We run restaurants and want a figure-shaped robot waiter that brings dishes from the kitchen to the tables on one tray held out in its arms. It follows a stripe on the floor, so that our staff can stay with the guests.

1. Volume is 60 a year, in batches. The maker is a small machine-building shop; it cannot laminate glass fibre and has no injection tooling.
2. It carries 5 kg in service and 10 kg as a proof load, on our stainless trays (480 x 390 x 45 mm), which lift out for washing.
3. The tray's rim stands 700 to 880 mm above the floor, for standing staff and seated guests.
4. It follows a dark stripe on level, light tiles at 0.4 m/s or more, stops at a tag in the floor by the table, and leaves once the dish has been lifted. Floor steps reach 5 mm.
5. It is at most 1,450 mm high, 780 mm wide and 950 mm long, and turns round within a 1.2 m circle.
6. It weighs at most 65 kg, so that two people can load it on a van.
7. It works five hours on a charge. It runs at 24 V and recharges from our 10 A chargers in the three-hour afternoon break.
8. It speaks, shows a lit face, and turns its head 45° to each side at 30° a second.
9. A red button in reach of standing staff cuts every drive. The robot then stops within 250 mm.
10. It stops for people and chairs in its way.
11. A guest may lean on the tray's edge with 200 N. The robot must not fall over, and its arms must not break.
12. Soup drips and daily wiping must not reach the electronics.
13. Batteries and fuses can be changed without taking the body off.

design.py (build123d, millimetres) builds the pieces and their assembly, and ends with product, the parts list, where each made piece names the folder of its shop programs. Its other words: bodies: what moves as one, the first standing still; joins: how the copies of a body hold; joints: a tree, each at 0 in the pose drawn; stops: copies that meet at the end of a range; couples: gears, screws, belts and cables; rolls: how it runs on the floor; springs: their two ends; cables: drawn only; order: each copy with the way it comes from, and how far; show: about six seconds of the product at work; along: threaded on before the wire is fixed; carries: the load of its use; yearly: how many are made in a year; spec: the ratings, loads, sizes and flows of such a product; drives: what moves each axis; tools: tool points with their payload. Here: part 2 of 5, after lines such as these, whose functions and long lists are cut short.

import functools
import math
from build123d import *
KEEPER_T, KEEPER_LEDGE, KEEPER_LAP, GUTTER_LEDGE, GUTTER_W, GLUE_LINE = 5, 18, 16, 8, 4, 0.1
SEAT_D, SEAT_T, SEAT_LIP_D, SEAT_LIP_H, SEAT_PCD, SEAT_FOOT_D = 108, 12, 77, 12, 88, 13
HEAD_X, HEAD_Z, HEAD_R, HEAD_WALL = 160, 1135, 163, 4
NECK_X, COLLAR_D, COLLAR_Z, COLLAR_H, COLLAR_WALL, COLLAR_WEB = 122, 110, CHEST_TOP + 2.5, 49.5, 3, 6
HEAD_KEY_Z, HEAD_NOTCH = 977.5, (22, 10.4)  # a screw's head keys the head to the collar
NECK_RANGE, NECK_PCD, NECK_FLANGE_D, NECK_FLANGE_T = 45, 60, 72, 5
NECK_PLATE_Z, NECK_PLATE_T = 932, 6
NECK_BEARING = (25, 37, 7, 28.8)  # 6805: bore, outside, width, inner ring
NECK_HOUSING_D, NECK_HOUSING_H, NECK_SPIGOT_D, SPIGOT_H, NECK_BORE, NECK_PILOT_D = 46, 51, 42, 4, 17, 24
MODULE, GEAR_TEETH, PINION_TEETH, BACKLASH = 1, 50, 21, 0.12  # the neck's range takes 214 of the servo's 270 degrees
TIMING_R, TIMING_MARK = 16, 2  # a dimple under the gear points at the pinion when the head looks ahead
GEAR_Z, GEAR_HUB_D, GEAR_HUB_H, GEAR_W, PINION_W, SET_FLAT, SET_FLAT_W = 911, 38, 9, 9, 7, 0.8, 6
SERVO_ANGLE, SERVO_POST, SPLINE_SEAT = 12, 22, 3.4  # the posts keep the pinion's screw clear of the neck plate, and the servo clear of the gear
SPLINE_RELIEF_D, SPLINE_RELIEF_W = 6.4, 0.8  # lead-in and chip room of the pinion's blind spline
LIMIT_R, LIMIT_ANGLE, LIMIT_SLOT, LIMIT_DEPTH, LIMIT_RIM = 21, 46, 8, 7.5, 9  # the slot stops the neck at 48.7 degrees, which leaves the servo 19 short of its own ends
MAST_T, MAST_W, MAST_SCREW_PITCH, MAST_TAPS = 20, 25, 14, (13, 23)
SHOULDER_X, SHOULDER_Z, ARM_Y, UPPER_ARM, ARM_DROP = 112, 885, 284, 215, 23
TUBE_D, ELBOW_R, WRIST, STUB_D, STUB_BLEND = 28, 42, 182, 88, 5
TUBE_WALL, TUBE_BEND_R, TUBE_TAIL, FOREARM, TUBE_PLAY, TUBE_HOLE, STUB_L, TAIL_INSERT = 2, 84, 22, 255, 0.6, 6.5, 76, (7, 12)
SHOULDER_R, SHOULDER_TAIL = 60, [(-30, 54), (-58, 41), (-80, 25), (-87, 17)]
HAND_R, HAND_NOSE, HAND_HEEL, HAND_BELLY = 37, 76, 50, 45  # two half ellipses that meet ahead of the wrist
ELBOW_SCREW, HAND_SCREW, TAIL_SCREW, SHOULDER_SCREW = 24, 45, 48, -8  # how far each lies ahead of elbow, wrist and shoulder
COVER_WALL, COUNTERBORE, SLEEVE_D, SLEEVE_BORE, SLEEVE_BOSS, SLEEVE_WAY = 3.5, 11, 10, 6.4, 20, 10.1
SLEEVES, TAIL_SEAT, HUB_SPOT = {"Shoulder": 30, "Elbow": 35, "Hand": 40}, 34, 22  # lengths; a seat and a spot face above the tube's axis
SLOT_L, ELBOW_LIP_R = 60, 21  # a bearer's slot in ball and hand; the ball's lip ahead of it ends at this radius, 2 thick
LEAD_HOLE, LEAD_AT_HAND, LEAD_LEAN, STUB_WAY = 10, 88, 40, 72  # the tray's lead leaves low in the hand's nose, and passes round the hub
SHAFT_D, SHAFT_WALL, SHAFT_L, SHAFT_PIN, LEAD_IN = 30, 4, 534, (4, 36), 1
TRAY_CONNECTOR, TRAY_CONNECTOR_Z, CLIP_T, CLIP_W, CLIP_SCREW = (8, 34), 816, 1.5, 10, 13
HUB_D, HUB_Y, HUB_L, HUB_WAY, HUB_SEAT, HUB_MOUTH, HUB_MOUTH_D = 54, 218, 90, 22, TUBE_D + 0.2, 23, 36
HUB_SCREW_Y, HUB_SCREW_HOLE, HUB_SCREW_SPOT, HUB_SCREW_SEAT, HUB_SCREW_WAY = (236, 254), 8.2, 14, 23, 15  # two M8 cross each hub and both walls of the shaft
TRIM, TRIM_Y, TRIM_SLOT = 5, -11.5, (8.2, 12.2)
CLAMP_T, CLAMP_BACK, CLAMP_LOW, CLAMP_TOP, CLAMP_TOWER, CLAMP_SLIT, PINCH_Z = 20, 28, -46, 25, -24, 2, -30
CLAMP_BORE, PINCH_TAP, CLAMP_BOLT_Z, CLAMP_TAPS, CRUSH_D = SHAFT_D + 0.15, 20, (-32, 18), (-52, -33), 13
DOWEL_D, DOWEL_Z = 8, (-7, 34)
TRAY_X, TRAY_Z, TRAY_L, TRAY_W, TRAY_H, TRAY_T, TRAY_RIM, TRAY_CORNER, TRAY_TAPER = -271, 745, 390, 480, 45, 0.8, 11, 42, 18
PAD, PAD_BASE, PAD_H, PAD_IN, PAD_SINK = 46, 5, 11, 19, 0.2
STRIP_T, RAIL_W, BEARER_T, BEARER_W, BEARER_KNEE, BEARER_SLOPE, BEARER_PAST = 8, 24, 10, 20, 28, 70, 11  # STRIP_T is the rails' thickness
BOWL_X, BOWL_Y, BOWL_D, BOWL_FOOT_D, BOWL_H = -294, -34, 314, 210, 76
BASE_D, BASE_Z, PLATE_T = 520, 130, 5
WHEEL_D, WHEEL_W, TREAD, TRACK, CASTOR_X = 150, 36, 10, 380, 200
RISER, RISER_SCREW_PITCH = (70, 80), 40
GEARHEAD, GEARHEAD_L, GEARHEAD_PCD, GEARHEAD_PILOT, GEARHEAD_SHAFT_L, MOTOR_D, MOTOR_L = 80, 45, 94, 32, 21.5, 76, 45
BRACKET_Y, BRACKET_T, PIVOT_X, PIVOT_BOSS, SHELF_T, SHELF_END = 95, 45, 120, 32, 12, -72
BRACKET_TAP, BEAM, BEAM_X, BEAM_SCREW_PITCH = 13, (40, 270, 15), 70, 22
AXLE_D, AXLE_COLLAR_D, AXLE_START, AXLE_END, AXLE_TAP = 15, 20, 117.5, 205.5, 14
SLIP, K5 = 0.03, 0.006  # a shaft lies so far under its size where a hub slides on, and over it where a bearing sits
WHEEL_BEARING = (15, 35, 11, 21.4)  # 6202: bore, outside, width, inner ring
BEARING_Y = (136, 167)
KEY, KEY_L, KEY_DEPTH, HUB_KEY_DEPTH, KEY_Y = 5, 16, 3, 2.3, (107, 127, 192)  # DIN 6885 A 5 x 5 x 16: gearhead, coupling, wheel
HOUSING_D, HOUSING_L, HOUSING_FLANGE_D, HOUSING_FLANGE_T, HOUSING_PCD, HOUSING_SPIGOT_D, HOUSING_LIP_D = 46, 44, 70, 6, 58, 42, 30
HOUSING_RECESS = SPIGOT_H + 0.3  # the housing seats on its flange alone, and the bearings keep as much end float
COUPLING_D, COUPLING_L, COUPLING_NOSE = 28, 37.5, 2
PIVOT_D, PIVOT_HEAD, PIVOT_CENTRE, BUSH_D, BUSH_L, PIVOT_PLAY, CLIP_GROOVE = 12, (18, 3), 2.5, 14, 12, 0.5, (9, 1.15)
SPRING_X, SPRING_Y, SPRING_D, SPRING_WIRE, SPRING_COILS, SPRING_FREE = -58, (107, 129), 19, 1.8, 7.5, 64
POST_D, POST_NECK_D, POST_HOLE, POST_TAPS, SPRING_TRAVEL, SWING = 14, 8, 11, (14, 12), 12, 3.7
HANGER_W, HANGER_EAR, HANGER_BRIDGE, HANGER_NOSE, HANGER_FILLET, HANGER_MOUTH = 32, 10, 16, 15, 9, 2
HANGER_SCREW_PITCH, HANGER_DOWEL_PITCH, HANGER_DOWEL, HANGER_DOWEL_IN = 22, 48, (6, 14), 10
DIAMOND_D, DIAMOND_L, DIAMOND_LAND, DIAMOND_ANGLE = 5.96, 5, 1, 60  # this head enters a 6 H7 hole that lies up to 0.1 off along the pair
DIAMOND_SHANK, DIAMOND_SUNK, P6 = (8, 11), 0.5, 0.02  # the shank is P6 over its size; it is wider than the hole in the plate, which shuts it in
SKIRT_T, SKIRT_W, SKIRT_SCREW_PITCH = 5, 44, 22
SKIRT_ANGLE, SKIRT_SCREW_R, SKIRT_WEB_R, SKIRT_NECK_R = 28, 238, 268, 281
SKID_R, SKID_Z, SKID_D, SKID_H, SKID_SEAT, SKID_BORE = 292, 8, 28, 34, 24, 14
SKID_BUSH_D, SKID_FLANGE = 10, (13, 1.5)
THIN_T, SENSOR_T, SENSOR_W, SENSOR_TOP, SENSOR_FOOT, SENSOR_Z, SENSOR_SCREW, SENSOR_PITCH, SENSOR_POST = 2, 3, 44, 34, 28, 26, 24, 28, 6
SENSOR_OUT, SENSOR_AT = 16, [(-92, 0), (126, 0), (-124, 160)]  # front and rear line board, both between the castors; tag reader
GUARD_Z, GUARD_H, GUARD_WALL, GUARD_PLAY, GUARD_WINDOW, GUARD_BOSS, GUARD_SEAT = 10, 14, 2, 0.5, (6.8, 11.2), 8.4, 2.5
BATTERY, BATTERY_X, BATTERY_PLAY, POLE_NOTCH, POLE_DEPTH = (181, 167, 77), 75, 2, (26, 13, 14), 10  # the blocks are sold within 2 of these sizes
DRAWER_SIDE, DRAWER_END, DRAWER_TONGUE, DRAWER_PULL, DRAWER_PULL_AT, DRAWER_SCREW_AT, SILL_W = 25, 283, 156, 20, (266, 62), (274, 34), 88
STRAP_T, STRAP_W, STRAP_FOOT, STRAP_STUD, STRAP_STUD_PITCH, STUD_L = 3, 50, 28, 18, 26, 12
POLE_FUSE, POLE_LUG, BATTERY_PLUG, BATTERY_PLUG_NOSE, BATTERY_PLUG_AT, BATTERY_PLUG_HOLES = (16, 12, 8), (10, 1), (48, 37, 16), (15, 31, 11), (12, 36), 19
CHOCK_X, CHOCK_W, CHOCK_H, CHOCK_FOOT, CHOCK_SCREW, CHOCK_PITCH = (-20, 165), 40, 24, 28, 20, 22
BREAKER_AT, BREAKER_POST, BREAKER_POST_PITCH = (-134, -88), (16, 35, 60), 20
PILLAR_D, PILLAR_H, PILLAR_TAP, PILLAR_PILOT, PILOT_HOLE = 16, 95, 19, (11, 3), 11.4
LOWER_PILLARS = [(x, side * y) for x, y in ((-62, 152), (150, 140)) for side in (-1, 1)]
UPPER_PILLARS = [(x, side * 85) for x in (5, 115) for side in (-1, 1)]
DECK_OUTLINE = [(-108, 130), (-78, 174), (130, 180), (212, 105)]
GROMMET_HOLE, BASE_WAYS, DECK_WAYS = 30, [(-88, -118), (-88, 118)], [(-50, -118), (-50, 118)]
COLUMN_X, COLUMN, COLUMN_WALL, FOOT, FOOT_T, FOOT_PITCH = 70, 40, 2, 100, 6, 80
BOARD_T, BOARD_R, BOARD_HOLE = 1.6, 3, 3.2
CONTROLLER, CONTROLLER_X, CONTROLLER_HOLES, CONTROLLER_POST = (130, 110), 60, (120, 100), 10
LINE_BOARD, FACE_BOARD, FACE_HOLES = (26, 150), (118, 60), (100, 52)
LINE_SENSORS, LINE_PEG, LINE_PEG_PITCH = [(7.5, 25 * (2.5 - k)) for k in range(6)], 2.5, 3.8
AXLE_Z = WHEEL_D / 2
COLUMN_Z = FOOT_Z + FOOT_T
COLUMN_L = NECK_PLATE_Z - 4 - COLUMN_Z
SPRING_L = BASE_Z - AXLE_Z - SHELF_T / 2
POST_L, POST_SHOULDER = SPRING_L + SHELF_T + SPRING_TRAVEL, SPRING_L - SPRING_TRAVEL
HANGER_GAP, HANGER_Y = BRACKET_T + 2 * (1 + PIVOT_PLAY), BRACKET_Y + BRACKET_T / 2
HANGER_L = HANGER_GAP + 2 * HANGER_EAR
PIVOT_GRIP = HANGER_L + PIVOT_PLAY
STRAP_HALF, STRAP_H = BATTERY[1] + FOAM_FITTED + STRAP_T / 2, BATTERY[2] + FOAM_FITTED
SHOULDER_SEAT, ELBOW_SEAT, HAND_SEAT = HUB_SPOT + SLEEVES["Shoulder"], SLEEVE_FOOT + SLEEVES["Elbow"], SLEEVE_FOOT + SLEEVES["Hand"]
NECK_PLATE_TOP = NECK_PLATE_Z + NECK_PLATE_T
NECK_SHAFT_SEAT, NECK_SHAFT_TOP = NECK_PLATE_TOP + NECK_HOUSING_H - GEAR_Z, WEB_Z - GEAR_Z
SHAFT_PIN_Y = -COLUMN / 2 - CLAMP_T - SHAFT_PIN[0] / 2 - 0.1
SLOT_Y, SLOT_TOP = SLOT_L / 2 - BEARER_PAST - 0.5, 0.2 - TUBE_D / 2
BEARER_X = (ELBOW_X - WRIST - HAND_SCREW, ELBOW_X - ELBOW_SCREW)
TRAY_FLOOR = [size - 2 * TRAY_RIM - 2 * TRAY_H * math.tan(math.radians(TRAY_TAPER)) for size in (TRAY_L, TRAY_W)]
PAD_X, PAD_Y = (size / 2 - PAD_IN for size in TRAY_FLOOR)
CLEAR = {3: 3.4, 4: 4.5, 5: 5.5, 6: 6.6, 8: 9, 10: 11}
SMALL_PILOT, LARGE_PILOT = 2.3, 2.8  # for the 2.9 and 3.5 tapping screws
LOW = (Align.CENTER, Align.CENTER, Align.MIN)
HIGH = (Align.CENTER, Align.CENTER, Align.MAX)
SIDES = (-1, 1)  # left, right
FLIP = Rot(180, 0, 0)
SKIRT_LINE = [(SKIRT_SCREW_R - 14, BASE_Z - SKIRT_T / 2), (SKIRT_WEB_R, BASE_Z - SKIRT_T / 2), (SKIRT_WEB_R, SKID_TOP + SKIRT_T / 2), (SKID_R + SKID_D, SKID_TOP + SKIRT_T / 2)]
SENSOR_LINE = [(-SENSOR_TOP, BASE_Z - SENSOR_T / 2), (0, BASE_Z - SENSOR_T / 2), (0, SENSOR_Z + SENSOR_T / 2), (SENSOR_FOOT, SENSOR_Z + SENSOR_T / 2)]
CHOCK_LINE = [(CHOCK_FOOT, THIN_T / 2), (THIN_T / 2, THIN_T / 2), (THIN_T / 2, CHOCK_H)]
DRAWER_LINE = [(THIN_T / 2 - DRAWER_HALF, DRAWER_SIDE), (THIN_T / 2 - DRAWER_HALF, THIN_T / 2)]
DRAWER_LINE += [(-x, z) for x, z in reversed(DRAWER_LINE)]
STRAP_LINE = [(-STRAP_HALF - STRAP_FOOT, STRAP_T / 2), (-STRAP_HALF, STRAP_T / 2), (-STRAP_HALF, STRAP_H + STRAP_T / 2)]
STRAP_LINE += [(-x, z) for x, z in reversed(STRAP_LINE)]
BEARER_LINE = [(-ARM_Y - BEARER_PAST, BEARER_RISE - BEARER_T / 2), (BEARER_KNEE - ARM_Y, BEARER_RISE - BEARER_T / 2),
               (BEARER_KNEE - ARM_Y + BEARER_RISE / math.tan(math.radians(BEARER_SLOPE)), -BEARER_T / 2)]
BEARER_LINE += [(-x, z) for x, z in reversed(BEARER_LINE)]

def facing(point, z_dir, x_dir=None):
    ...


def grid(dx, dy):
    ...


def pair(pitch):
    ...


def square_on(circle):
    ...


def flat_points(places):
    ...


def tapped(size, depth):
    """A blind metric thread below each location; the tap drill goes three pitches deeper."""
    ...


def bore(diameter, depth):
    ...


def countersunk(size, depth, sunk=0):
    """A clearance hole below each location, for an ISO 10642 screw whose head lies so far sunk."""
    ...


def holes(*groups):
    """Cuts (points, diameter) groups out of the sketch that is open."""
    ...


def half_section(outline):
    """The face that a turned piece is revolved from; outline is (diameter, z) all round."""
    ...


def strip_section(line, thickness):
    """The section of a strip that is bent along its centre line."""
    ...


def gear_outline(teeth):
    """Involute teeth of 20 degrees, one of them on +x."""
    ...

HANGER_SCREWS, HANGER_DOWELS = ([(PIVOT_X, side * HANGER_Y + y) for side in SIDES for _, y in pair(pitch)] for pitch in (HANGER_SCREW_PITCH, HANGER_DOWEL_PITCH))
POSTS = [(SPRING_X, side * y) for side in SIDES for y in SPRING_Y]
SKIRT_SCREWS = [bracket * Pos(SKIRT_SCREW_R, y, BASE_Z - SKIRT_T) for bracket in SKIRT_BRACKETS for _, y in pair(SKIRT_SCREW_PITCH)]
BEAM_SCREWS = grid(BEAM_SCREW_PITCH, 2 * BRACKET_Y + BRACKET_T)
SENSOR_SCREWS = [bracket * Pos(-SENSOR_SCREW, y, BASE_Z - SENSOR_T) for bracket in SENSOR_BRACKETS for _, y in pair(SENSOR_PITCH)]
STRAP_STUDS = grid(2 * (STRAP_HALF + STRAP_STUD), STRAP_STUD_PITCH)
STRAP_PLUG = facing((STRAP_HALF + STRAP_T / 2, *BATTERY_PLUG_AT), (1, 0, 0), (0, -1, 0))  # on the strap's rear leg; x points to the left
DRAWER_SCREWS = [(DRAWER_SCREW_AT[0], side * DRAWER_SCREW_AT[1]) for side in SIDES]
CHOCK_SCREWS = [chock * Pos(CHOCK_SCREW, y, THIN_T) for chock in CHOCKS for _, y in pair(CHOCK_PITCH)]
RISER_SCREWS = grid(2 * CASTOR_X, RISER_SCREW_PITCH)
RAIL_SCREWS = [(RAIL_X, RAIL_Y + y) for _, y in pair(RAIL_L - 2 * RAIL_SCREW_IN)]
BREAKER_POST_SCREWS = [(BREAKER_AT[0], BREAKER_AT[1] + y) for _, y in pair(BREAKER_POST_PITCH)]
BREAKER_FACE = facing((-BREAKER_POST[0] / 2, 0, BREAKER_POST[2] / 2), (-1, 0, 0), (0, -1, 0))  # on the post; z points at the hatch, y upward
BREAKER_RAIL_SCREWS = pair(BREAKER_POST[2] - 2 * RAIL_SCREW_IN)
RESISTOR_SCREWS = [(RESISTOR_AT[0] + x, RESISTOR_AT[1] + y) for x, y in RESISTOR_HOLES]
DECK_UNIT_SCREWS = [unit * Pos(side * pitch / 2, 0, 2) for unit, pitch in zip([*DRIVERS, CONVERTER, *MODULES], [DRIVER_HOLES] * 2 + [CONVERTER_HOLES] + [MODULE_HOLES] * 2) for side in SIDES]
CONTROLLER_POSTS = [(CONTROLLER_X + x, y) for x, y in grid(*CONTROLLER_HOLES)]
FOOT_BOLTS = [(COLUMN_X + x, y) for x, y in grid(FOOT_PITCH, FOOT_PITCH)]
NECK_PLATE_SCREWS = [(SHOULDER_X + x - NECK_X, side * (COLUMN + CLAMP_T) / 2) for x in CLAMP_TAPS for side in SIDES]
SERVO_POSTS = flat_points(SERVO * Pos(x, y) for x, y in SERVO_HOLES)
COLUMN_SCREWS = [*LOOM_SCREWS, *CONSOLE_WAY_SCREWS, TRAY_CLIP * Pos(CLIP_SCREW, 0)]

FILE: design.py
# ---------------------------------------------------------------- neck

def make_neck_collar():
    inside, web = COLLAR_D - 2 * COLLAR_WALL, COLLAR_H - COLLAR_WEB
    with BuildPart() as collar:
        revolve(half_section([(inside, 0), (COLLAR_D - 1, 0), (COLLAR_D, 0.5), (COLLAR_D, COLLAR_H - 1), (COLLAR_D - 2, COLLAR_H),
                              (NECK_PILOT_D, COLLAR_H), (NECK_PILOT_D, web + 0.5), (NECK_PILOT_D + 1, web), (inside, web)]), Axis.Z)
        with Locations(*square_on(NECK_PCD)):
            Hole(CLEAR[5] / 2)
        with Locations((-LIMIT_R, 0)):
            Hole(CLEAR[6] / 2)
        with Locations(facing((COLLAR_D / 2, 0, HEAD_KEY_Z - COLLAR_Z), (1, 0, 0))):
            bore(CLEAR[6], 2 * COLLAR_WALL)
        with Locations(Pos(HEAD_X - NECK_X, 0, web) * FLIP), Locations(*pair(MAST_SCREW_PITCH)):
            countersunk(5, COLLAR_WEB)
    return collar.part


def make_neck_shaft():
    d, _, width, ring = NECK_BEARING
    seat, top, low_seat = NECK_SHAFT_SEAT, NECK_SHAFT_TOP, NECK_PLATE_TOP - SPIGOT_H - GEAR_Z
    with BuildPart() as shaft:
        revolve(half_section([(NECK_BORE + 2, 0), (d - 1, 0), (d - SLIP, 0.5), (d - SLIP, low_seat - 1), (d + K5, low_seat), (d + K5, seat), (ring - 0.8, seat),
                              (ring - 0.8, top - NECK_FLANGE_T - 1), (NECK_FLANGE_D, top - NECK_FLANGE_T - 1), (NECK_FLANGE_D, top), (NECK_PILOT_D - 0.05, top),
                              (NECK_PILOT_D - 0.05, top + SPIGOT_H - 0.5), (NECK_PILOT_D - 1, top + SPIGOT_H), (NECK_BORE + 2, top + SPIGOT_H),
                              (NECK_BORE, top + SPIGOT_H - 1), (NECK_BORE, 1)]), Axis.Z)
        with Locations(*square_on(NECK_PCD)):
            Hole(5 / 2)
        with Locations((-LIMIT_R, 0)):
            Hole(6 / 2)
        with Locations((0, -d / 2, GEAR_HUB_H / 2)):
            Box(d, 2 * SET_FLAT, SET_FLAT_W, mode=Mode.SUBTRACT)  # flat for the gear's set screw
    return shaft.part


def limit_slot():
    with BuildLine() as way:
        CenterArc((0, 0), LIMIT_R, 180 - LIMIT_ANGLE, 2 * LIMIT_ANGLE)
    with BuildSketch() as slot:
        SlotArc(way.edge(), LIMIT_SLOT)
    return slot.sketch


def make_neck_housing():
    seat, width = NECK_BEARING[1] - 0.02, NECK_BEARING[2]  # N7
    low, top, rim, spigot = -SPIGOT_H, NECK_HOUSING_H, NECK_HOUSING_H + LIMIT_RIM, NECK_SPIGOT_D - 0.1
    with BuildPart() as housing:
        revolve(half_section([(seat + 1, low), (spigot - 1, low), (spigot, low + 0.5), (spigot, 0), (NECK_FLANGE_D, 0), (NECK_FLANGE_D, NECK_FLANGE_T),
                              (NECK_HOUSING_D, NECK_FLANGE_T), (NECK_HOUSING_D, rim - 0.5), (NECK_HOUSING_D - 1, rim), (seat + 1, rim), (seat + 1, top), (seat, top - 0.5),
                              (seat, top - width), (seat - 4, top - width), (seat - 4, low + width), (seat, low + width), (seat, low + 0.5)]), Axis.Z)
        with Locations(*square_on(NECK_PCD)):
            Hole(CLEAR[5] / 2)
        extrude(Pos(0, 0, rim) * limit_slot(), LIMIT_DEPTH, dir=(0, 0, -1), mode=Mode.SUBTRACT)
    return housing.part


def timing_mark():
    return Rot(0, 0, SERVO_ANGLE) * Pos(TIMING_R, 0) * FLIP


def make_neck_gear():
    d, ring = NECK_BEARING[0], NECK_BEARING[3] - 0.8
    top = NECK_PLATE_TOP - SPIGOT_H - GEAR_Z
    with BuildPart() as gear:
        extrude(Pos(0, 0, GEAR_HUB_H) * gear_outline(GEAR_TEETH), GEAR_W, dir=(0, 0, 1))
        Cylinder(GEAR_HUB_D / 2, GEAR_HUB_H, align=LOW)
        Cylinder(ring / 2, top, align=LOW)  # bears on the lower bearing's inner ring
        Hole(d / 2)
        with Locations(facing((0, -GEAR_HUB_D / 2, GEAR_HUB_H / 2), (0, -1, 0))):
            bore(4, GEAR_HUB_D / 2)
        with Locations(timing_mark()):
            bore(TIMING_MARK, TIMING_MARK)
    return gear.part


def spline_outline():
    """The hole that slides on the servo's 25-tooth spline."""
    tip, root = 0.45 * SERVO_SPLINE + 0.04, SERVO_SPLINE / 2 + 0.04
    corners = [Vector(r, y).rotate(Axis.Z, 360 * k / SERVO_TEETH) for k in range(SERVO_TEETH) for r, y in ((root, -0.13), (tip, -0.12), (tip, 0.12), (root, 0.13))]
    return [(corner.X, corner.Y) for corner in corners]


def make_neck_pinion():
    with BuildPart() as pinion:
        extrude(gear_outline(PINION_TEETH), PINION_W, dir=(0, 0, 1))
        with BuildSketch():
            Polygon(*spline_outline(), align=None)
        extrude(amount=SPLINE_SEAT, mode=Mode.SUBTRACT)  # blind: the screw clamps its floor on the end of the servo's spline
        with BuildSketch(Plane.XY.offset(SPLINE_SEAT)):
            Circle(SPLINE_RELIEF_D / 2)
        extrude(amount=-SPLINE_RELIEF_W, mode=Mode.SUBTRACT)
        Cone(SPLINE_RELIEF_D / 2, 0, SPLINE_RELIEF_D / 2, align=(Align.CENTER, Align.CENTER, Align.MIN), mode=Mode.SUBTRACT)  # clears the spline's run-out
        Hole(CLEAR[SERVO_SCREW] / 2)
    return pinion.part


def make_neck_plate():
    front, back = COLUMN_X - COLUMN / 2 - NECK_X, 58
    with BuildPart() as plate:
        with BuildSketch():
            with Locations(((front + back) / 2, 0)):
                RectangleRounded(back - front, 112, 14)
            Circle(NECK_SPIGOT_D / 2, mode=Mode.SUBTRACT)
            holes((NECK_PLATE_SCREWS, CLEAR[5]), (square_on(NECK_PCD), 5), (square_on(SEAT_PCD), 4), (SERVO_POSTS, 3))
        extrude(amount=NECK_PLATE_T)
    return plate.part


# ---------------------------------------------------------------- shoulders, arms and tray

def clamp_outline():
    front, high = COLUMN_X - COLUMN / 2 - SHOULDER_X, NECK_PLATE_Z - SHOULDER_Z
    with BuildSketch() as outline:
        Polygon((front, CLAMP_LOW), (CLAMP_BACK, CLAMP_LOW), (CLAMP_BACK, CLAMP_TOP), (CLAMP_TOWER, CLAMP_TOP), (CLAMP_TOWER, high), (front, high), align=None)
        fillet(outline.vertices().filter_by(lambda v: abs(v.Y - CLAMP_TOP) < 0.1), 9)
        fillet(outline.vertices().filter_by(lambda v: v.Y < CLAMP_LOW + 0.1 or v.Y > high - 0.1), 3)
    return outline.sketch


def make_shoulder_clamp():
    with BuildPart() as clamp:
        extrude(clamp_outline(), CLAMP_T, dir=(0, 0, 1))
        Hole(CLAMP_BORE / 2)
        chamfer(clamp.edges(Select.LAST).filter_by(GeomType.CIRCLE), LEAD_IN)
        with Locations(*[(COLUMN_X - SHOULDER_X, y) for y in CLAMP_BOLT_Z]):
            Hole(CLEAR[8] / 2)
        with Locations(*[(COLUMN_X - SHOULDER_X, y) for y in DOWEL_Z]):
            Hole(DOWEL_D / 2)  # two dowels through both clamps hold their bores in line
        Box(CLAMP_SLIT, -CLAMP_LOW, CLAMP_T, align=(Align.CENTER, Align.MAX, Align.MIN), mode=Mode.SUBTRACT)
        with Locations(facing((CLAMP_BACK, PINCH_Z, CLAMP_T / 2), (1, 0, 0))):
            bore(CLEAR[8], CLAMP_BACK)
            tapped(8, CLAMP_BACK + PINCH_TAP)
        with Locations(*[facing((x, NECK_PLATE_Z - SHOULDER_Z, CLAMP_T / 2), (0, 1, 0)) for x in CLAMP_TAPS]):
            tapped(5, BRACKET_TAP)
    return clamp.part


def make_shoulder_shaft():
    with BuildPart() as shaft:
        with BuildSketch(Plane.XZ):
            Circle(SHAFT_D / 2)
            Circle(SHAFT_D / 2 - SHAFT_WALL, mode=Mode.SUBTRACT)
        extrude(amount=SHAFT_L / 2, both=True)
        chamfer(shaft.edges().filter_by(GeomType.CIRCLE).group_by(SortBy.RADIUS)[-1], LEAD_IN)
        with Locations(Rot(0, -ARM_DROP, 0)), Locations(*[(0, side * y) for side in SIDES for y in HUB_SCREW_Y]):
            Hole(HUB_SCREW_HOLE / 2)
        with Locations(Pos(0, SHAFT_PIN_Y) * Rot(0, 90, 0)):
            Hole(SHAFT_PIN[0] / 2)
        with Locations(Pos(0, TRIM_Y) * Rot(0, 90, 0)):
            Hole(8 / 2)
    return shaft.part


def hub_screws():
    return [facing((side * SHOULDER_SCREW, HUB_D / 2, ARM_Y - HUB_Y), (0, 1, 0)) for side in SIDES]


def hub_bolts():
    return [facing((0, -HUB_D / 2, y - HUB_Y), (0, -1, 0)) for y in HUB_SCREW_Y]


def make_shoulder_hub():
    """Along z from its inner end; the arm crosses it along x, and y points up."""
    socket, seat, arm = SHAFT_L / 2 - HUB_Y, SHAFT_D + 0.15, ARM_Y - HUB_Y
    with BuildPart() as hub:
        revolve(half_section([(seat + 2, 0), (HUB_D - 2, 0), (HUB_D, 1), (HUB_D, HUB_L - 1), (HUB_D - 2, HUB_L), (0, HUB_L),
                              (0, arm), (HUB_WAY, arm), (HUB_WAY, socket), (seat, socket), (seat, 1)]), Axis.Z)
        with Locations(Pos(0, 0, arm) * Rot(0, 90, 0)):
            Hole(HUB_SEAT / 2)
        with Locations(*[facing((side * HUB_MOUTH, 0, arm), (side, 0, 0)) for side in SIDES]):
            Cylinder(HUB_MOUTH_D / 2, HUB_D, align=LOW, mode=Mode.SUBTRACT)
            Cone(HUB_SEAT / 2, HUB_SEAT / 2 + LEAD_IN, LEAD_IN, align=HIGH, mode=Mode.SUBTRACT)
        with Locations(*hub_bolts()):
            bore(HUB_SCREW_SPOT, HUB_D / 2 - HUB_SCREW_SEAT)
            bore(HUB_SCREW_HOLE, HUB_D / 2)
            bore(8, HUB_D)  # tapped in the far wall
        with Locations(*hub_screws()):  # one for the left arm, one for the right
            bore(SLEEVE_D + 1, HUB_D / 2 - HUB_SPOT)
            bore(CLEAR[6], HUB_D / 2)
            bore(6, HUB_D)
    return hub.part


def make_arm_tube():
    """Built about the elbow; the forearm points to -x."""
    upper = Rot(0, -ARM_DROP, 0)
    with BuildPart() as tube:
        with BuildLine():
            FilletPolyline((-FOREARM, 0, 0), (0, 0, 0), (upper * Pos(UPPER_ARM + TUBE_TAIL, 0)).position, radius=TUBE_BEND_R)
        with BuildSketch(Plane.YZ.offset(-FOREARM)):
            Circle(TUBE_D / 2)
            Circle(TUBE_D / 2 - TUBE_WALL, mode=Mode.SUBTRACT)
        sweep()
        chamfer([end.outer_wire().edge() for end in tube.faces().filter_by(GeomType.PLANE)], LEAD_IN / 2)
        with Locations(Pos(-ELBOW_SCREW, 0), Pos(-WRIST - HAND_SCREW, 0), upper * Pos(UPPER_ARM - SHOULDER_SCREW, 0)):
            Cylinder(TUBE_HOLE / 2, TUBE_D + 2, mode=Mode.SUBTRACT)
        with Locations(Pos(-ELBOW_SCREW, 0) * FLIP, Pos(-WRIST - HAND_SCREW, 0) * FLIP):
            bore(SLEEVE_WAY, TUBE_D)
        with Locations(upper * Pos(UPPER_ARM - TAIL_SCREW, 0) * FLIP):
            bore(TUBE_HOLE, TUBE_D)
    return tube.part


def screw_way(seat, depth):
    """Counterbore, sleeve's seat and clearance hole for an M6 cap screw that crosses the arm from above."""
    with Locations((0, 0, seat)):
        Cylinder(COUNTERBORE / 2, 30, align=LOW, mode=Mode.SUBTRACT)
        bore(SLEEVE_D + 2 * GLUE_LINE, seat)
        bore(CLEAR[6], depth)


def bearer_slot(inward):
    """The slot under the tube that takes a bearer's end from below"""
    width = BEARER_W + 0.8
    with Locations((0, inward * SLOT_Y, SLOT_TOP)):
        Box(width, SLOT_L, ELBOW_R, align=HIGH, mode=Mode.SUBTRACT)
    with Locations((0, 0, SLOT_TOP - 1)):
        Box(width, 20, 6, align=LOW, mode=Mode.SUBTRACT)  # no feather edge toward the bore


def teardrop(inward, depth):
    """The shoulder cover with its stub, or the room that lies depth inside."""
    tail = [Vector(*spot) - Vector(*spot).normalized() * depth * lean for spot, lean in zip(SHOULDER_TAIL, (1, 1.1, 1.3, 2))]
    with BuildPart() as drop:
        with BuildSketch():
            with BuildLine():
                CenterArc((0, 0), SHOULDER_R - depth, 0, 90)
                Spline((0, SHOULDER_R - depth), *tail, tangents=((-1, 0), (-1, -1.4)))
                Polyline(tail[-1], (tail[-1].X, 0), (SHOULDER_R - depth, 0))
            make_face()
        revolve(axis=Axis.X)
        with Locations(facing((0, inward * (STUB_L - 2 * depth), 0), (0, inward, 0), (0, 0, -1))):
            Cylinder(STUB_D / 2 - depth, STUB_L - 20, align=HIGH)
        fillet(drop.edges(Select.NEW), STUB_BLEND + depth)
    return drop.part


def shoulder_cover(inward):
    with BuildPart() as cover:
        add(teardrop(inward, 0))
        with BuildPart(mode=Mode.SUBTRACT):  # hollow round the screws' bosses
            add(teardrop(inward, COVER_WALL))
            with Locations((-SHOULDER_SCREW, 0), (-TAIL_SCREW, 0)):
                Cylinder(SLEEVE_BOSS / 2, SHOULDER_R, align=LOW, mode=Mode.SUBTRACT)
            with Locations((-TAIL_SCREW, 0)):
                bore(SLEEVE_BOSS, SHOULDER_R)
        with Locations(facing((0, inward * STUB_L, 0), (0, inward, 0), (0, 0, -1))):
            bore(HUB_D + TUBE_PLAY, STUB_L + HUB_Y + HUB_L - ARM_Y + 0.3)
            bore(STUB_WAY, 3 * COVER_WALL)  # inside the chest
        with Locations(facing((SHOULDER_TAIL[-1][0], 0, 0), (-1, 0, 0))):
            bore(TUBE_D + TUBE_PLAY, -SHOULDER_TAIL[-1][0])
        with Locations(*[(0, inward * (ARM_Y - y)) for y in HUB_SCREW_Y]):
            bore(HUB_SCREW_WAY, SHOULDER_R)  # ways to the hub's screws
        with Locations((-SHOULDER_SCREW, 0)):
            screw_way(SHOULDER_SEAT, SHOULDER_SEAT)
        with Locations((-TAIL_SCREW, 0, TAIL_SEAT)):  # this screw sits in a heat-set insert, and its tip pegs the cover to the tube
            Cylinder(COUNTERBORE / 2, 30, align=LOW, mode=Mode.SUBTRACT)
            bore(COUNTERBORE, 0.6)  # the insert stands proud, so that the head bears on brass alone
            bore(TAIL_INSERT[0], TAIL_INSERT[1] + 1)
            bore(CLEAR[6], TAIL_SEAT)
    return cover.part


def elbow_ball(inward):
    way, rise = TUBE_D + TUBE_PLAY, (ELBOW_R + 3) * math.tan(math.radians(ARM_DROP)) + 1.5
    with BuildPart() as ball:
        Sphere(ELBOW_R, rotation=(0, 90, 0))
        split(bisect_by=Plane.YZ.offset(ELBOW_R - 4), keep=Keep.BOTTOM)
        with BuildPart(mode=Mode.SUBTRACT):  # hollow behind the screw
            Sphere(ELBOW_R - COVER_WALL, rotation=(0, 90, 0))
            split(bisect_by=Plane.YZ.offset(SLEEVE_BOSS / 2 + COVER_WALL - ELBOW_SCREW))
            split(bisect_by=Plane.YZ.offset(ELBOW_R - 18), keep=Keep.BOTTOM)
        with Locations(Rot(0, 90, 0)):
            Hole(way / 2)
        for x, high in ((-18, 0.4), (ELBOW_R + 3, rise)):  # the bore fans out, so that the ball slides up to the bend
            with BuildSketch(Plane.YZ.offset(x)), Locations((0, high / 2 - 0.1)):
                SlotOverall(way + high + 0.2, way + 0.2, rotation=90)
        loft(ruled=True, mode=Mode.SUBTRACT)
        with Locations((-ELBOW_SCREW, 0)):
            screw_way(ELBOW_SEAT, ELBOW_SEAT)
            bearer_slot(inward)
        with BuildSketch(Plane.YZ.offset(-ELBOW_SCREW)):  # the lip ahead of the slot ends blunt
            with Locations((inward * SLOT_Y, SLOT_TOP)):
                Rectangle(SLOT_L, ELBOW_R, align=(Align.CENTER, Align.MAX))
            Circle(ELBOW_LIP_R, mode=Mode.SUBTRACT)
        extrude(amount=-ELBOW_R, mode=Mode.SUBTRACT)
    return ball.part


def hand(inward):
    """Built about the wrist."""
    with BuildPart() as egg:
        with BuildSketch():
            with BuildLine():
                heel = EllipticalCenterArc((-HAND_BELLY, 0), HAND_HEEL, HAND_R, start_angle=90, arc_size=-math.degrees(math.asin(HAND_BELLY / HAND_HEEL)))
                nose = EllipticalCenterArc((-HAND_BELLY, 0), HAND_NOSE, HAND_R, start_angle=90, arc_size=90)
                Polyline(nose @ 1, (0, 0), heel @ 1)
            make_face()
        revolve(axis=Axis.X)
        with BuildPart(mode=Mode.SUBTRACT):  # hollow ahead of the screw
            with BuildSketch(), Locations((-HAND_BELLY, 0)):
                Ellipse(HAND_NOSE - COVER_WALL, HAND_R - COVER_WALL)
                split(bisect_by=Plane.XZ)
            revolve(axis=Axis.X)
            split(bisect_by=Plane.YZ.offset(-HAND_SCREW - SLEEVE_BOSS / 2 - COVER_WALL), keep=Keep.BOTTOM)
        with Locations(Rot(0, 90, 0)):
            bore(TUBE_D + TUBE_PLAY, FOREARM - WRIST + 0.5)
        with Locations((-HAND_SCREW, 0)):
            screw_way(HAND_SEAT, HAND_SEAT)
            bearer_slot(inward)
        with Locations(Pos(-LEAD_AT_HAND, 0) * Rot(inward * LEAD_LEAN, 0, 0)):
            bore(LEAD_HOLE, HAND_R)  # way for the tray sensor's lead
    return egg.part


def make_left_shoulder():
    return shoulder_cover(1)


def make_right_shoulder():
    return mirror(shoulder_cover(1), Plane.XZ)


def make_left_elbow():
    return elbow_ball(1)


def make_right_elbow():
    return mirror(elbow_ball(1), Plane.XZ)


def make_left_hand():
    return hand(1)


def make_right_hand():
    return mirror(hand(1), Plane.XZ)


def make_tray_bearer():
    with BuildPart() as bearer:
        extrude(strip_section(BEARER_LINE, BEARER_T), BEARER_W / 2, both=True)
        for x, d in ((ARM_Y, 6), (PAD_Y, CLEAR[5]), (0, CLEAR[4])):
            with Locations(*{(side * x, 0) for side in SIDES}):
                Hole(d / 2)
    return bearer.part


def make_tray_rail():
    with BuildPart() as rail:
        with BuildSketch():
            RectangleRounded(2 * PAD_X + PAD - 4, RAIL_W, 4)
            with Locations(*[(x - TRAY_X, 0) for x in BEARER_X]):
                Circle(5 / 2, mode=Mode.SUBTRACT)
        extrude(amount=STRIP_T)
        with Locations(FLIP), Locations((-PAD_X, 0), (PAD_X, 0)):
            countersunk(4, STRIP_T, PAD_SINK)
    return rail.part


def pan(depth):
    """The room that the tray's outside, or a face depth inside it, encloses; the floor lies on z = 0."""
    lean = math.radians(TRAY_TAPER)
    shrink = depth * (1 - math.sin(lean)) / math.cos(lean)
    with BuildPart() as room:
        with BuildSketch(Plane.XY.offset(depth)):
            RectangleRounded(TRAY_FLOOR[0] - 2 * shrink, TRAY_FLOOR[1] - 2 * shrink, TRAY_CORNER - TRAY_RIM - TRAY_H * math.tan(lean) + 6 - shrink)
        extrude(amount=TRAY_H + 1 - depth, taper=-TRAY_TAPER)
        fillet(room.faces().sort_by(Axis.Z)[0].edges(), 10 - depth)
    return room.part


def make_tray_pad():
    """Its raised corner lies toward +x and +y."""
    with BuildPart() as pad:
        with BuildSketch():
            RectangleRounded(PAD, PAD, 5)
        extrude(amount=PAD_H)
        with Locations((-PAD_X, -PAD_Y, PAD_BASE)):
            add(pan(0), mode=Mode.SUBTRACT)
        Hole(CLEAR[4] / 2)
        with Locations((0, 0, PAD_BASE - PAD_SINK)):
            Cone(0, 8.96 / 2, 8.96 / 2, align=HIGH, mode=Mode.SUBTRACT)  # ISO 10642 M4
            Cylinder(8.96 / 2, PAD_H, align=LOW, mode=Mode.SUBTRACT)
    return pad.part


def make_tray():
    with BuildPart() as tray:
        add(pan(0))
        split(bisect_by=Plane.XY.offset(TRAY_H - 1), keep=Keep.BOTTOM)
        with BuildSketch(Plane.XY.offset(TRAY_H)):
            RectangleRounded(TRAY_L, TRAY_W, TRAY_CORNER)
        rim = extrude(amount=-4)
        fillet(rim.edges().filter_by(Plane.XY), 1.9)  # the rolled edge
        add(pan(TRAY_T), mode=Mode.SUBTRACT)
    return tray.part


def make_bowl():
    rim, foot = BOWL_D / 2, BOWL_FOOT_D / 2
    with BuildPart() as bowl:
        with BuildSketch(Plane.XZ):
            with BuildLine():
                Polyline((foot - 4, 4), (0, 4), (0, 0), (foot, 0))
                Spline((foot, 0), (foot + 20, 18), (rim - 17, BOWL_H - 18), (rim, BOWL_H - 4))
                ThreePointArc((rim, BOWL_H - 4), (rim + 1, BOWL_H - 1.5), (rim - 2, BOWL_H))
                Spline((rim - 2, BOWL_H), (rim - 20.5, BOWL_H - 16), (foot + 16.5, 20), (foot - 4, 4))
            make_face()
        revolve(axis=Axis.Z)
    return bowl.part


# ---------------------------------------------------------------- chassis and column

def make_base_plate():
    with BuildPart() as plate:
        with BuildSketch():
            Circle(BASE_D / 2)
            with Locations((DRAWER_END, 0)):
                RectangleRounded(SILL_W, SILL_W, 8, align=(Align.MAX, Align.CENTER))  # the battery drawer's sill
            with Locations(*pair(TRACK)):
                RectangleRounded(126, WHEEL_W + 10, 8, mode=Mode.SUBTRACT)
            with Locations((38, 0)):
                RectangleRounded(170, 150, 30, mode=Mode.SUBTRACT)  # lightening under the drawer and beside it
            with Locations(*[(52, y) for _, y in pair(260)]):
                SlotOverall(84, 36, mode=Mode.SUBTRACT)
            holes((BASE_WAYS, GROMMET_HOLE), (LOWER_PILLARS, CLEAR[8]), (POSTS + HANGER_SCREWS, CLEAR[6]), (HANGER_DOWELS, HANGER_DOWEL[0]), (BREAKER_POST_SCREWS, CLEAR[5]),
                  (RESISTOR_SCREWS, 3), (flat_points(SKIRT_SCREWS + SENSOR_SCREWS + CHOCK_SCREWS) + DRAWER_SCREWS + RAIL_SCREWS, 5))
        extrude(amount=PLATE_T)
        with Locations((0, 0, PLATE_T)), Locations(*RISER_SCREWS):
            countersunk(6, PLATE_T)  # flush, so that the drawer slides over them
    return plate.part

def make_middle_deck():
    with BuildPart() as deck:
        with BuildSketch() as outline:
            Polygon(*[(x, -y) for x, y in DECK_OUTLINE], *DECK_OUTLINE[::-1], align=None)
            fillet(outline.vertices(), 20)
            with Locations((CONTROLLER_X, 0)):
                RectangleRounded(84, 64, 12, mode=Mode.SUBTRACT)
            holes((DECK_WAYS, GROMMET_HOLE), (LOWER_PILLARS, PILOT_HOLE), (UPPER_PILLARS, CLEAR[8]), (flat_points(DECK_UNIT_SCREWS), 4), (CONTROLLER_POSTS, 3))
        extrude(amount=PLATE_T)
    return deck.part


def make_top_deck():
    with BuildPart() as deck:
        with BuildSketch():
            with Locations((56, 0)):
                RectangleRounded(150, 202, 20)
            holes((UPPER_PILLARS, PILOT_HOLE), (FOOT_BOLTS, CLEAR[8]))
        extrude(amount=PLATE_T)
    return deck.part


def make_deck_pillar():
    """Its pilot finds the deck above it."""
    pilot, top = PILLAR_PILOT[0], PILLAR_H + PILLAR_PILOT[1]
    with BuildPart() as pillar:
        revolve(half_section([(0, 0), (PILLAR_D - 1, 0), (PILLAR_D, 0.5), (PILLAR_D, PILLAR_H), (pilot, PILLAR_H), (pilot, top - 0.7), (pilot - 1.4, top), (0, top)]), Axis.Z)
        with Locations(FLIP, Pos(0, 0, top)):
            tapped(8, PILLAR_TAP)
    return pillar.part


def make_column_foot():
    with BuildPart() as foot:
        with BuildSketch():
            RectangleRounded(FOOT + 6, FOOT + 6, 10)
            holes(([(0, 0)], COLUMN - 2 * COLUMN_WALL - 0.5), (grid(FOOT_PITCH, FOOT_PITCH), CLEAR[8]))
        extrude(amount=FOOT_T)
    return foot.part


def make_column():
    with BuildPart() as column:
        with BuildSketch():
            RectangleRounded(COLUMN, COLUMN, 2 * COLUMN_WALL)
            RectangleRounded(COLUMN - 2 * COLUMN_WALL, COLUMN - 2 * COLUMN_WALL, COLUMN_WALL, mode=Mode.SUBTRACT)
        extrude(amount=COLUMN_L)
        with Locations(*[Pos(0, 0, SHOULDER_Z + z - COLUMN_Z) * Rot(90, 0, 0) for z in CLAMP_BOLT_Z]):
            Hole((CRUSH_D + 0.1) / 2)
        with Locations(*[Pos(0, 0, SHOULDER_Z + z - COLUMN_Z) * Rot(90, 0, 0) for z in DOWEL_Z]):
            Hole(CLEAR[DOWEL_D] / 2)
        with BuildSketch(Plane.YZ.offset(COLUMN / 2)), Locations((TRIM_Y, SHOULDER_Z - COLUMN_Z)):
            SlotOverall(TRIM_SLOT[1], TRIM_SLOT[0], rotation=90)  # the trim screw's tip plays here
        extrude(amount=-2 * COLUMN_WALL, mode=Mode.SUBTRACT)
        with Locations(*[Pos(-COLUMN_X, 0, -COLUMN_Z) * screw for screw in COLUMN_SCREWS]):
            bore(LARGE_PILOT, 2 * COLUMN_WALL)
    return column.part


def make_castor_riser():
    with BuildPart() as riser:
        Box(*RISER, BASE_Z - CASTOR_H, align=LOW)
        with Locations(*grid(CASTOR_HY, CASTOR_HX)):
            Hole(8 / 2)
        with Locations(*pair(RISER_SCREW_PITCH)):
            Hole(6 / 2)
    return riser.part


def make_skirt_bracket():
    """Its foot is no wider than the skid, so that the shell's fork passes it."""
    with BuildPart() as bracket:
        extrude(strip_section(SKIRT_LINE, SKIRT_T), SKIRT_W / 2, both=True)
        with BuildSketch():
            Rectangle(2 * SKIRT_NECK_R, SKIRT_W)
            SlotCenterToCenter(2 * SKID_R, SKID_D)
            holes(([(SKID_R, 0)], CLEAR[6]), ([(SKIRT_SCREW_R, y) for _, y in pair(SKIRT_SCREW_PITCH)], CLEAR[5]))
        extrude(amount=BASE_Z, mode=Mode.INTERSECT)
    return bracket.part


def make_skid():
    with BuildPart() as skid:
        revolve(half_section([(SKID_BORE, 0), (SKID_D - 8, 0), (SKID_D, 4), (SKID_D, SKID_H), (SKID_BUSH_D, SKID_H), (SKID_BUSH_D, SKID_H - SKID_SEAT),
                              (SKID_BORE, SKID_H - SKID_SEAT)]), Axis.Z)
    return skid.part


def make_skid_bush():
    """It takes the screw's force past the nylon; its flange bears on z = 0."""
    d, (flange, thick) = SKID_BUSH_D - 0.1, SKID_FLANGE
    with BuildPart() as bush:
        revolve(half_section([(CLEAR[6], -thick), (flange, -thick), (flange, 0), (d, 0), (d, SKID_SEAT - 0.3), (d - 0.6, SKID_SEAT), (CLEAR[6], SKID_SEAT)]), Axis.Z)
    return bush.part


def make_sensor_bracket():
    with BuildPart() as bracket:
        extrude(strip_section(SENSOR_LINE, SENSOR_T), SENSOR_W / 2, both=True)
        for x, z, d in ((-SENSOR_SCREW, BASE_Z, CLEAR[5]), (SENSOR_OUT, SENSOR_Z, CLEAR[3])):
            with Locations((x, 0, z)), Locations(*pair(SENSOR_PITCH)):
                Hole(d / 2)
    return bracket.part


def make_line_guard():
    """A tub under a line board, whose sensors look through its floor; its bosses bear on the board opposite the standoffs."""
    inside, board = [size + 2 * GUARD_PLAY for size in LINE_BOARD], SENSOR_Z - SENSOR_POST - BOARD_T - GUARD_Z
    with BuildPart() as guard:
        with BuildSketch():
            RectangleRounded(*[size + 2 * GUARD_WALL for size in inside], BOARD_R + GUARD_WALL)
        extrude(amount=GUARD_H)
        chamfer(guard.faces().sort_by(Axis.Z)[0].edges(), GUARD_WALL)
        with BuildSketch(Plane.XY.offset(GUARD_WALL)):
            RectangleRounded(*inside, BOARD_R)
        extrude(amount=GUARD_H, mode=Mode.SUBTRACT)
        with Locations(*LINE_SENSORS):
            Box(*GUARD_WINDOW, GUARD_WALL, align=LOW, mode=Mode.SUBTRACT)
        with Locations(*pair(SENSOR_PITCH)):
            Cylinder(GUARD_BOSS / 2, board, align=LOW)
            Cylinder(6 / 2, board - GUARD_SEAT, align=LOW, mode=Mode.SUBTRACT)
            Hole(CLEAR[3] / 2)
    return guard.part


def make_breaker_post():
    """It holds a short rail upright, so that breaker and fuses face the hatch."""
    with BuildPart() as post:
        Box(*BREAKER_POST, align=LOW)
        with Locations(FLIP), Locations(*pair(BREAKER_POST_PITCH)):
            tapped(5, BRACKET_TAP)
        with Locations(BREAKER_FACE), Locations(*BREAKER_RAIL_SCREWS):
            Hole(5 / 2)
    return post.part


def make_battery_tray():
    """The drawer: both blocks lie in it one behind the other. Its rear tongue, with two finger holes, points to +y."""
    with BuildPart() as tray:
        extrude(strip_section(DRAWER_LINE, THIN_T), BATTERY[1], both=True)
        with BuildSketch():
            RectangleRounded(STRAP_W, STRAP_HALF + STRAP_FOOT, 3, align=(Align.CENTER, Align.MAX))
            RectangleRounded(DRAWER_TONGUE, DRAWER_END - BATTERY_X, 6, align=(Align.CENTER, Align.MIN))
        extrude(amount=THIN_T)
        with BuildSketch():
            with Locations(*pair(BATTERY[1])):
                RectangleRounded(110, 100, 20)
            for points, d in (([(y, x) for x, y in STRAP_STUDS], 5), ([(y, x - BATTERY_X) for x, y in DRAWER_SCREWS], CLEAR[5]),
                              ([(side * DRAWER_PULL_AT[1], DRAWER_PULL_AT[0] - BATTERY_X) for side in SIDES], DRAWER_PULL)):
                with Locations(*points):
                    Circle(d / 2)
        extrude(amount=THIN_T, mode=Mode.SUBTRACT)
    return tray.part


def make_battery_chock():
    """Two a side guide the battery drawer."""
    with BuildPart() as chock:
        extrude(strip_section(CHOCK_LINE, THIN_T), CHOCK_W / 2, both=True)
        with Locations((CHOCK_SCREW, 0)), Locations(*pair(CHOCK_PITCH)):
            Hole(CLEAR[5] / 2)
    return chock.part


def make_battery_strap():
    """It spans both blocks, and presses on their tops and ends through foam, which takes up their scatter."""
    with BuildPart() as strap:
        extrude(strip_section(STRAP_LINE, STRAP_T), STRAP_W / 2, both=True)
        with Locations(*STRAP_STUDS):
            Hole(CLEAR[5] / 2)
        with Locations(STRAP_PLUG), Locations(*pair(BATTERY_PLUG_HOLES)):
            bore(3, STRAP_T)
    return strap.part


# ---------------------------------------------------------------- drive unit; z runs outward along the axle

def bracket_outline():
    half, boss = GEARHEAD / 2, PIVOT_BOSS / 2
    with BuildSketch() as outline:
        with BuildLine():
            side = [(PIVOT_X, boss), (half, boss), (half, half), (-half, half), (-half, SHELF_T / 2), (SHELF_END, SHELF_T / 2)]
            Polyline(*side, *[(x, -y) for x, y in reversed(side)])
            ThreePointArc((PIVOT_X, -boss), (PIVOT_X + boss, 0), (PIVOT_X, boss))
        make_face()
        fillet(outline.vertices().filter_by(lambda v: abs(v.X) == half and abs(v.Y) < half), 6.5)
        fillet(outline.vertices().filter_by(lambda v: v.X == SHELF_END or abs(v.Y) > half - 0.1), 3)
    return outline.sketch


def make_motor_bracket():
    with BuildPart() as bracket:
        extrude(bracket_outline(), BRACKET_T, dir=(0, 0, 1))
        for x, d in [(0, GEARHEAD_PILOT), (PIVOT_X, BUSH_D)]:
            with Locations((x, 0)):
                Hole(d / 2)
        with Locations((0, 0, BRACKET_T)):
            bore(HOUSING_SPIGOT_D, HOUSING_RECESS)
            with Locations(*square_on(HOUSING_PCD)):
                tapped(5, BRACKET_TAP)
        with Locations(FLIP), Locations(*square_on(GEARHEAD_PCD)):
            tapped(5, BRACKET_TAP)
        with Locations(*[Pos(SPRING_X, 0, y - BRACKET_Y) * Rot(90, 0, 0) for y in SPRING_Y]):
            Hole(POST_HOLE / 2)
        with Locations(*[Pos(BEAM_X + x, 0, BRACKET_T / 2) * Rot(90, 0, 0) for _, x in pair(BEAM_SCREW_PITCH)]):
            Hole(8 / 2)  # tapped through, so that one bracket serves both sides
    return bracket.part


def make_cross_beam():
    """It ties both brackets into one swing: the wheels rise and fall together, and the robot cannot roll on its springs."""
    with BuildPart() as beam:
        Box(*BEAM, align=LOW)
        with Locations(*BEAM_SCREWS):
            Hole(CLEAR[8] / 2)
    return beam.part


def make_bearing_housing():
    """Its inner end lies on z = 0."""
    seat, spigot, flange, floor = WHEEL_BEARING[1], HOUSING_SPIGOT_D - 0.04, SPIGOT_H + HOUSING_FLANGE_T, BEARING_Y[1] - BEARING_Y[0] + WHEEL_BEARING[2]
    with BuildPart() as housing:
        revolve(half_section([(seat + 1, 0), (spigot - 1, 0), (spigot, 0.5), (spigot, SPIGOT_H), (HOUSING_FLANGE_D, SPIGOT_H), (HOUSING_FLANGE_D, flange),
                              (HOUSING_D, flange), (HOUSING_D, HOUSING_L - 1), (HOUSING_D - 2, HOUSING_L), (HOUSING_LIP_D, HOUSING_L), (HOUSING_LIP_D, floor),
                              (seat, floor), (seat, 0.5)]), Axis.Z)
        with Locations(*square_on(HOUSING_PCD)):
            Hole(CLEAR[5] / 2)
    return housing.part


def keyway(z):
    """A DIN 6885 seat in a 15 mm shaft, on +x."""
    extrude(Plane.YZ.offset(AXLE_D / 2 - KEY_DEPTH) * Pos(0, z) * key_outline(), KEY, dir=(1, 0, 0), mode=Mode.SUBTRACT)


def key_outline():
    with BuildSketch() as outline:
        SlotOverall(KEY_L, KEY, rotation=90)
    return outline.sketch


def hub_keyway(length):
    """The DIN 6885 groove in a 15 mm bore, on +x."""
    Box(AXLE_D / 2 + HUB_KEY_DEPTH, KEY, length, align=(Align.MIN, Align.CENTER, Align.MIN), mode=Mode.SUBTRACT)


def make_axle():
    """Its inner end lies on z = 0."""
    slim, seat, width, length = AXLE_D - SLIP, AXLE_D + K5, WHEEL_BEARING[2], AXLE_END - AXLE_START
    inner, outer = (y - AXLE_START for y in BEARING_Y)
    with BuildPart() as axle:
        revolve(half_section([(0, 0), (slim - 1, 0), (slim, 0.5), (slim, inner - 1), (seat, inner), (seat, inner + width), (AXLE_COLLAR_D, inner + width),
                              (AXLE_COLLAR_D, outer), (seat, outer), (seat, outer + width), (slim, outer + width + 1), (slim, length - 0.5), (slim - 1, length), (0, length)]), Axis.Z)
        with Locations((0, 0, length)):
            tapped(6, AXLE_TAP)
        for y in KEY_Y[1:]:
            keyway(y - AXLE_START)
    return axle.part


def make_coupling():
    body = COUPLING_L - COUPLING_NOSE
    with BuildPart() as coupling:
        revolve(half_section([(AXLE_D + 1, 0), (COUPLING_D - 2, 0), (COUPLING_D, 1), (COUPLING_D, body), (WHEEL_BEARING[3], body), (WHEEL_BEARING[3], COUPLING_L),
                              (AXLE_D + 1, COUPLING_L), (AXLE_D, COUPLING_L - 0.5), (AXLE_D, 0.5)]), Axis.Z)
        hub_keyway(COUPLING_L)
    return coupling.part


def make_pivot_pin():
    """The head bears on z = 0."""
    d, (head, high), (groove, width) = PIVOT_D - 0.05, PIVOT_HEAD, CLIP_GROOVE
    end = -PIVOT_GRIP - width - 3
    with BuildPart() as pin:
        revolve(half_section([(0, high), (head - 1, high), (head, high - 0.5), (head, 0), (d, 0), (d, -PIVOT_GRIP), (groove, -PIVOT_GRIP), (groove, -PIVOT_GRIP - width),
                              (d, -PIVOT_GRIP - width), (d, end + 1), (d - 2, end), (2.9, end), (0, end + PIVOT_CENTRE)]), Axis.Z)  # with its centre hole
    return pin.part


def hanger_outline():
    inside, outside, low = HANGER_GAP / 2, HANGER_L / 2, AXLE_Z - BASE_Z - HANGER_NOSE
    ear = [(outside, 0), (outside, low), (inside + HANGER_MOUTH, low), (inside, low + 2 * HANGER_MOUTH), (inside, -HANGER_BRIDGE)]
    with BuildSketch() as outline:
        Polygon(*[(-x, y) for x, y in ear], *reversed(ear), align=None)
        fillet(outline.vertices().filter_by(lambda v: abs(v.Y + HANGER_BRIDGE) < 0.1), HANGER_FILLET)
    return outline.sketch


def hanger_top(pitch):
    return [facing((x, 0, 0), (0, 1, 0)) for _, x in pair(pitch)]


def make_pivot_hanger():
    """One fork for each drive, with both eyes reamed in one pass; a dowel places it, and a diamond pin holds it in line with the other."""
    with BuildPart() as hanger:
        extrude(hanger_outline(), HANGER_W / 2, both=True)
        with Locations(Pos(0, AXLE_Z - BASE_Z) * Rot(0, 90, 0)):
            Hole(PIVOT_D / 2)
        with Locations(*hanger_top(HANGER_SCREW_PITCH)):
            bore(6, HANGER_BRIDGE)
        for place, d in zip(hanger_top(HANGER_DOWEL_PITCH), (HANGER_DOWEL[0], DIAMOND_SHANK[0])):
            with Locations(place):
                bore(d, HANGER_DOWEL_IN + 2)
    return hanger.part


def make_guide_post():
    """Hangs from z = 0. Its shoulder ends the wheel's rise, the washer on its tip the wheel's fall."""
    with BuildPart() as post:
        revolve(half_section([(0, 0), (POST_D - 1, 0), (POST_D, -0.5), (POST_D, -POST_SHOULDER), (POST_NECK_D, -POST_SHOULDER), (POST_NECK_D, 0.5 - POST_L),
                              (POST_NECK_D - 1, -POST_L), (0, -POST_L)]), Axis.Z)
        tapped(6, POST_TAPS[0])
        with Locations(Pos(0, 0, -POST_L) * FLIP):
            tapped(5, POST_TAPS[1])
    return post.part


def make_wheel_spring():
    return make_ring(SPRING_D - 2 * SPRING_WIRE, SPRING_D, SPRING_L)


# ---------------------------------------------------------------- circuit boards

def bare_board(size, screws, *more_holes):
    with BuildPart() as board:
        with BuildSketch():
            RectangleRounded(*size, BOARD_R)
            holes((screws, BOARD_HOLE), *more_holes)
        extrude(amount=BOARD_T)
    return board.part


def make_controller_board():
    return bare_board(CONTROLLER, grid(*CONTROLLER_HOLES))


def make_line_board():
    pegs = [(x + side * LINE_PEG_PITCH / 2, y) for x, y in LINE_SENSORS for side in SIDES]  # each sensor's housing snaps into two
    return bare_board(LINE_BOARD, pair(SENSOR_PITCH), (pegs, LINE_PEG))


def make_face_board():
    return bare_board(FACE_BOARD, grid(*FACE_HOLES))


# ---------------------------------------------------------------- standard parts

LOCK_WASHER = (5.3, 9, 0.6)  # M5: bore, outside, thickness
HEADS = {"ISO4762": {3: (5.5, 3), 4: (7, 4), 5: (8.5, 5), 6: (10, 6), 8: (13, 8)}, "ISO7380": {3: (5.7, 1.65), 4: (7.6, 2.2)},
         "ISO7045": {3: (5.6, 2.4)}, "TAPPING": {2.9: (5.5, 2.4), 3.5: (6.6, 2.9)},
         "ISO10642": {4: (8.96, 2.48), 5: (11.2, 3.1), 6: (13.44, 3.72), 8: (17.92, 4.96), 10: (22.4, 6.2)}}


@functools.cache
def make_screw(standard, size, length):
    d, high = HEADS[standard][size]
    with BuildPart() as screw:
        if standard == "ISO10642":
            Cone(size / 2, d / 2, high, align=HIGH)
            high = 0
        else:
            Cylinder(d / 2, high, align=LOW)
            fillet(screw.edges().sort_by(Axis.Z)[-1], high * (0.1 if standard == "ISO4762" else 0.7))
        Cylinder(size / 2, length, align=HIGH)
        with BuildSketch(Plane.XY.offset(high)):
            if standard in ("ISO7045", "TAPPING"):
                Rectangle(size, 0.7)
                Rectangle(0.7, size)
            else:
                RegularPolygon(size * (0.4 if standard == "ISO4762" else 0.3), 6, major_radius=False)
        extrude(amount=-0.45 * size, mode=Mode.SUBTRACT)
    return screw.part


def cap_screw(size, length):
    return make_screw("ISO4762", size, length)


@functools.cache
def make_ring(bore_d, outside, high):
    with BuildPart() as ring:
        Cylinder(outside / 2, high, align=LOW)
        Hole(bore_d / 2)
    return ring.part


def make_spring_pin(d, length):
    with BuildPart() as pin:
        Cylinder(d / 2, length)
        chamfer(pin.edges().filter_by(GeomType.CIRCLE), 0.1 * d)
        Hole(0.3 * d)
        Box(d / 8, d, length, align=(Align.CENTER, Align.MIN, Align.CENTER), mode=Mode.SUBTRACT)
    return pin.part


def make_rod(d, length):
    with BuildPart() as rod:
        Cylinder(d / 2, length, align=LOW)
        chamfer(rod.edges().filter_by(GeomType.CIRCLE), 0.1 * d)
    return rod.part


def make_diamond_pin():
    """Its shoulder lies on z = 0; the head's two lands face along x, square to the line toward its dowel."""
    d, low, lead, slope = DIAMOND_SHANK[0] + P6, -DIAMOND_SHANK[1], 0.6, math.tan(math.radians(DIAMOND_ANGLE / 2))
    tip = DIAMOND_D / 2 + DIAMOND_LAND / 2 / slope
    with BuildPart() as pin:
        revolve(half_section([(0, low), (d - 2 * lead, low), (d, low + lead), (d, 0), (DIAMOND_D, 0), (DIAMOND_D, DIAMOND_L - lead), (DIAMOND_D - 2 * lead, DIAMOND_L), (0, DIAMOND_L)]), Axis.Z)
        with BuildSketch():
            Circle(d)
            Polygon((tip, 0), (0, tip * slope), (-tip, 0), (0, -tip * slope), align=None, mode=Mode.SUBTRACT)
        extrude(amount=DIAMOND_L, mode=Mode.SUBTRACT)
    return pin.part


@functools.cache
def make_nut(size, flats, high):
    with BuildPart() as nut:
        with BuildSketch():
            RegularPolygon(flats / 2, 6, major_radius=False)
            Circle(size / 2, mode=Mode.SUBTRACT)
        extrude(amount=high)
    return nut.part


@functools.cache
def make_lock_nut(size):
    flats, hexagon, high = {6: (10, 5.2, 7), 8: (13, 6.8, 9.2)}[size]
    with BuildPart() as nut:
        add(make_nut(size, flats, hexagon))
        revolve(half_section([(size, hexagon), (0.94 * flats, hexagon), (0.94 * flats, 0.9 * high), (0.8 * flats, high), (size, high)]), Axis.Z)
    return nut.part


def make_set_screw():
    with BuildPart() as screw:
        Cylinder(4 / 2, 6, align=HIGH)
        chamfer(screw.edges().sort_by(Axis.Z)[0], 0.45)
        with BuildSketch():
            RegularPolygon(1, 6, major_radius=False)
        extrude(amount=-2.3, mode=Mode.SUBTRACT)
    return screw.part


def make_insert(size, length):
    with BuildPart() as insert:
        Cylinder((size + 1) / 2, length, align=HIGH)
        bore(size, length)
    return insert.part


def make_sleeve(name):
    """It takes a screw's force past the plastic cover, and past the tube's hollow."""
    return make_ring(SLEEVE_BORE, SLEEVE_D, SLEEVES[name])


def make_connector_clip():
    """A P-clip on z = 0; its eye lies along y, its screw toward +x."""
    radius = TRAY_CONNECTOR[0] / 2 + CLIP_T
    with BuildPart() as clip:
        with BuildSketch(Plane.XZ):
            with Locations((0, radius)):
                Circle(radius)
            Rectangle(CLIP_SCREW + CLIP_W / 2, 2 * CLIP_T, align=(Align.MIN, Align.MIN))
            holes(([(0, radius)], TRAY_CONNECTOR[0]))
        extrude(amount=CLIP_W / 2, both=True)
        with Locations((CLIP_SCREW, 0)):
            Hole(4 / 2)
    return clip.part


def make_pivot_bush():
    with BuildPart() as bush:
        revolve(half_section([(PIVOT_D, 1), (20, 1), (20, 0), (BUSH_D, 0), (BUSH_D, 1.8 - BUSH_L), (BUSH_D - 0.8, 1 - BUSH_L), (PIVOT_D, 1 - BUSH_L)]), Axis.Z)
    return bush.part


def make_pivot_clip():
    with BuildPart() as clip:
        with BuildSketch():
            Circle(18.5 / 2)
            Circle(CLIP_GROOVE[0] / 2, mode=Mode.SUBTRACT)
            Rectangle(10, 7.6, align=(Align.MIN, Align.CENTER), mode=Mode.SUBTRACT)
        extrude(amount=1.1)
    return clip.part
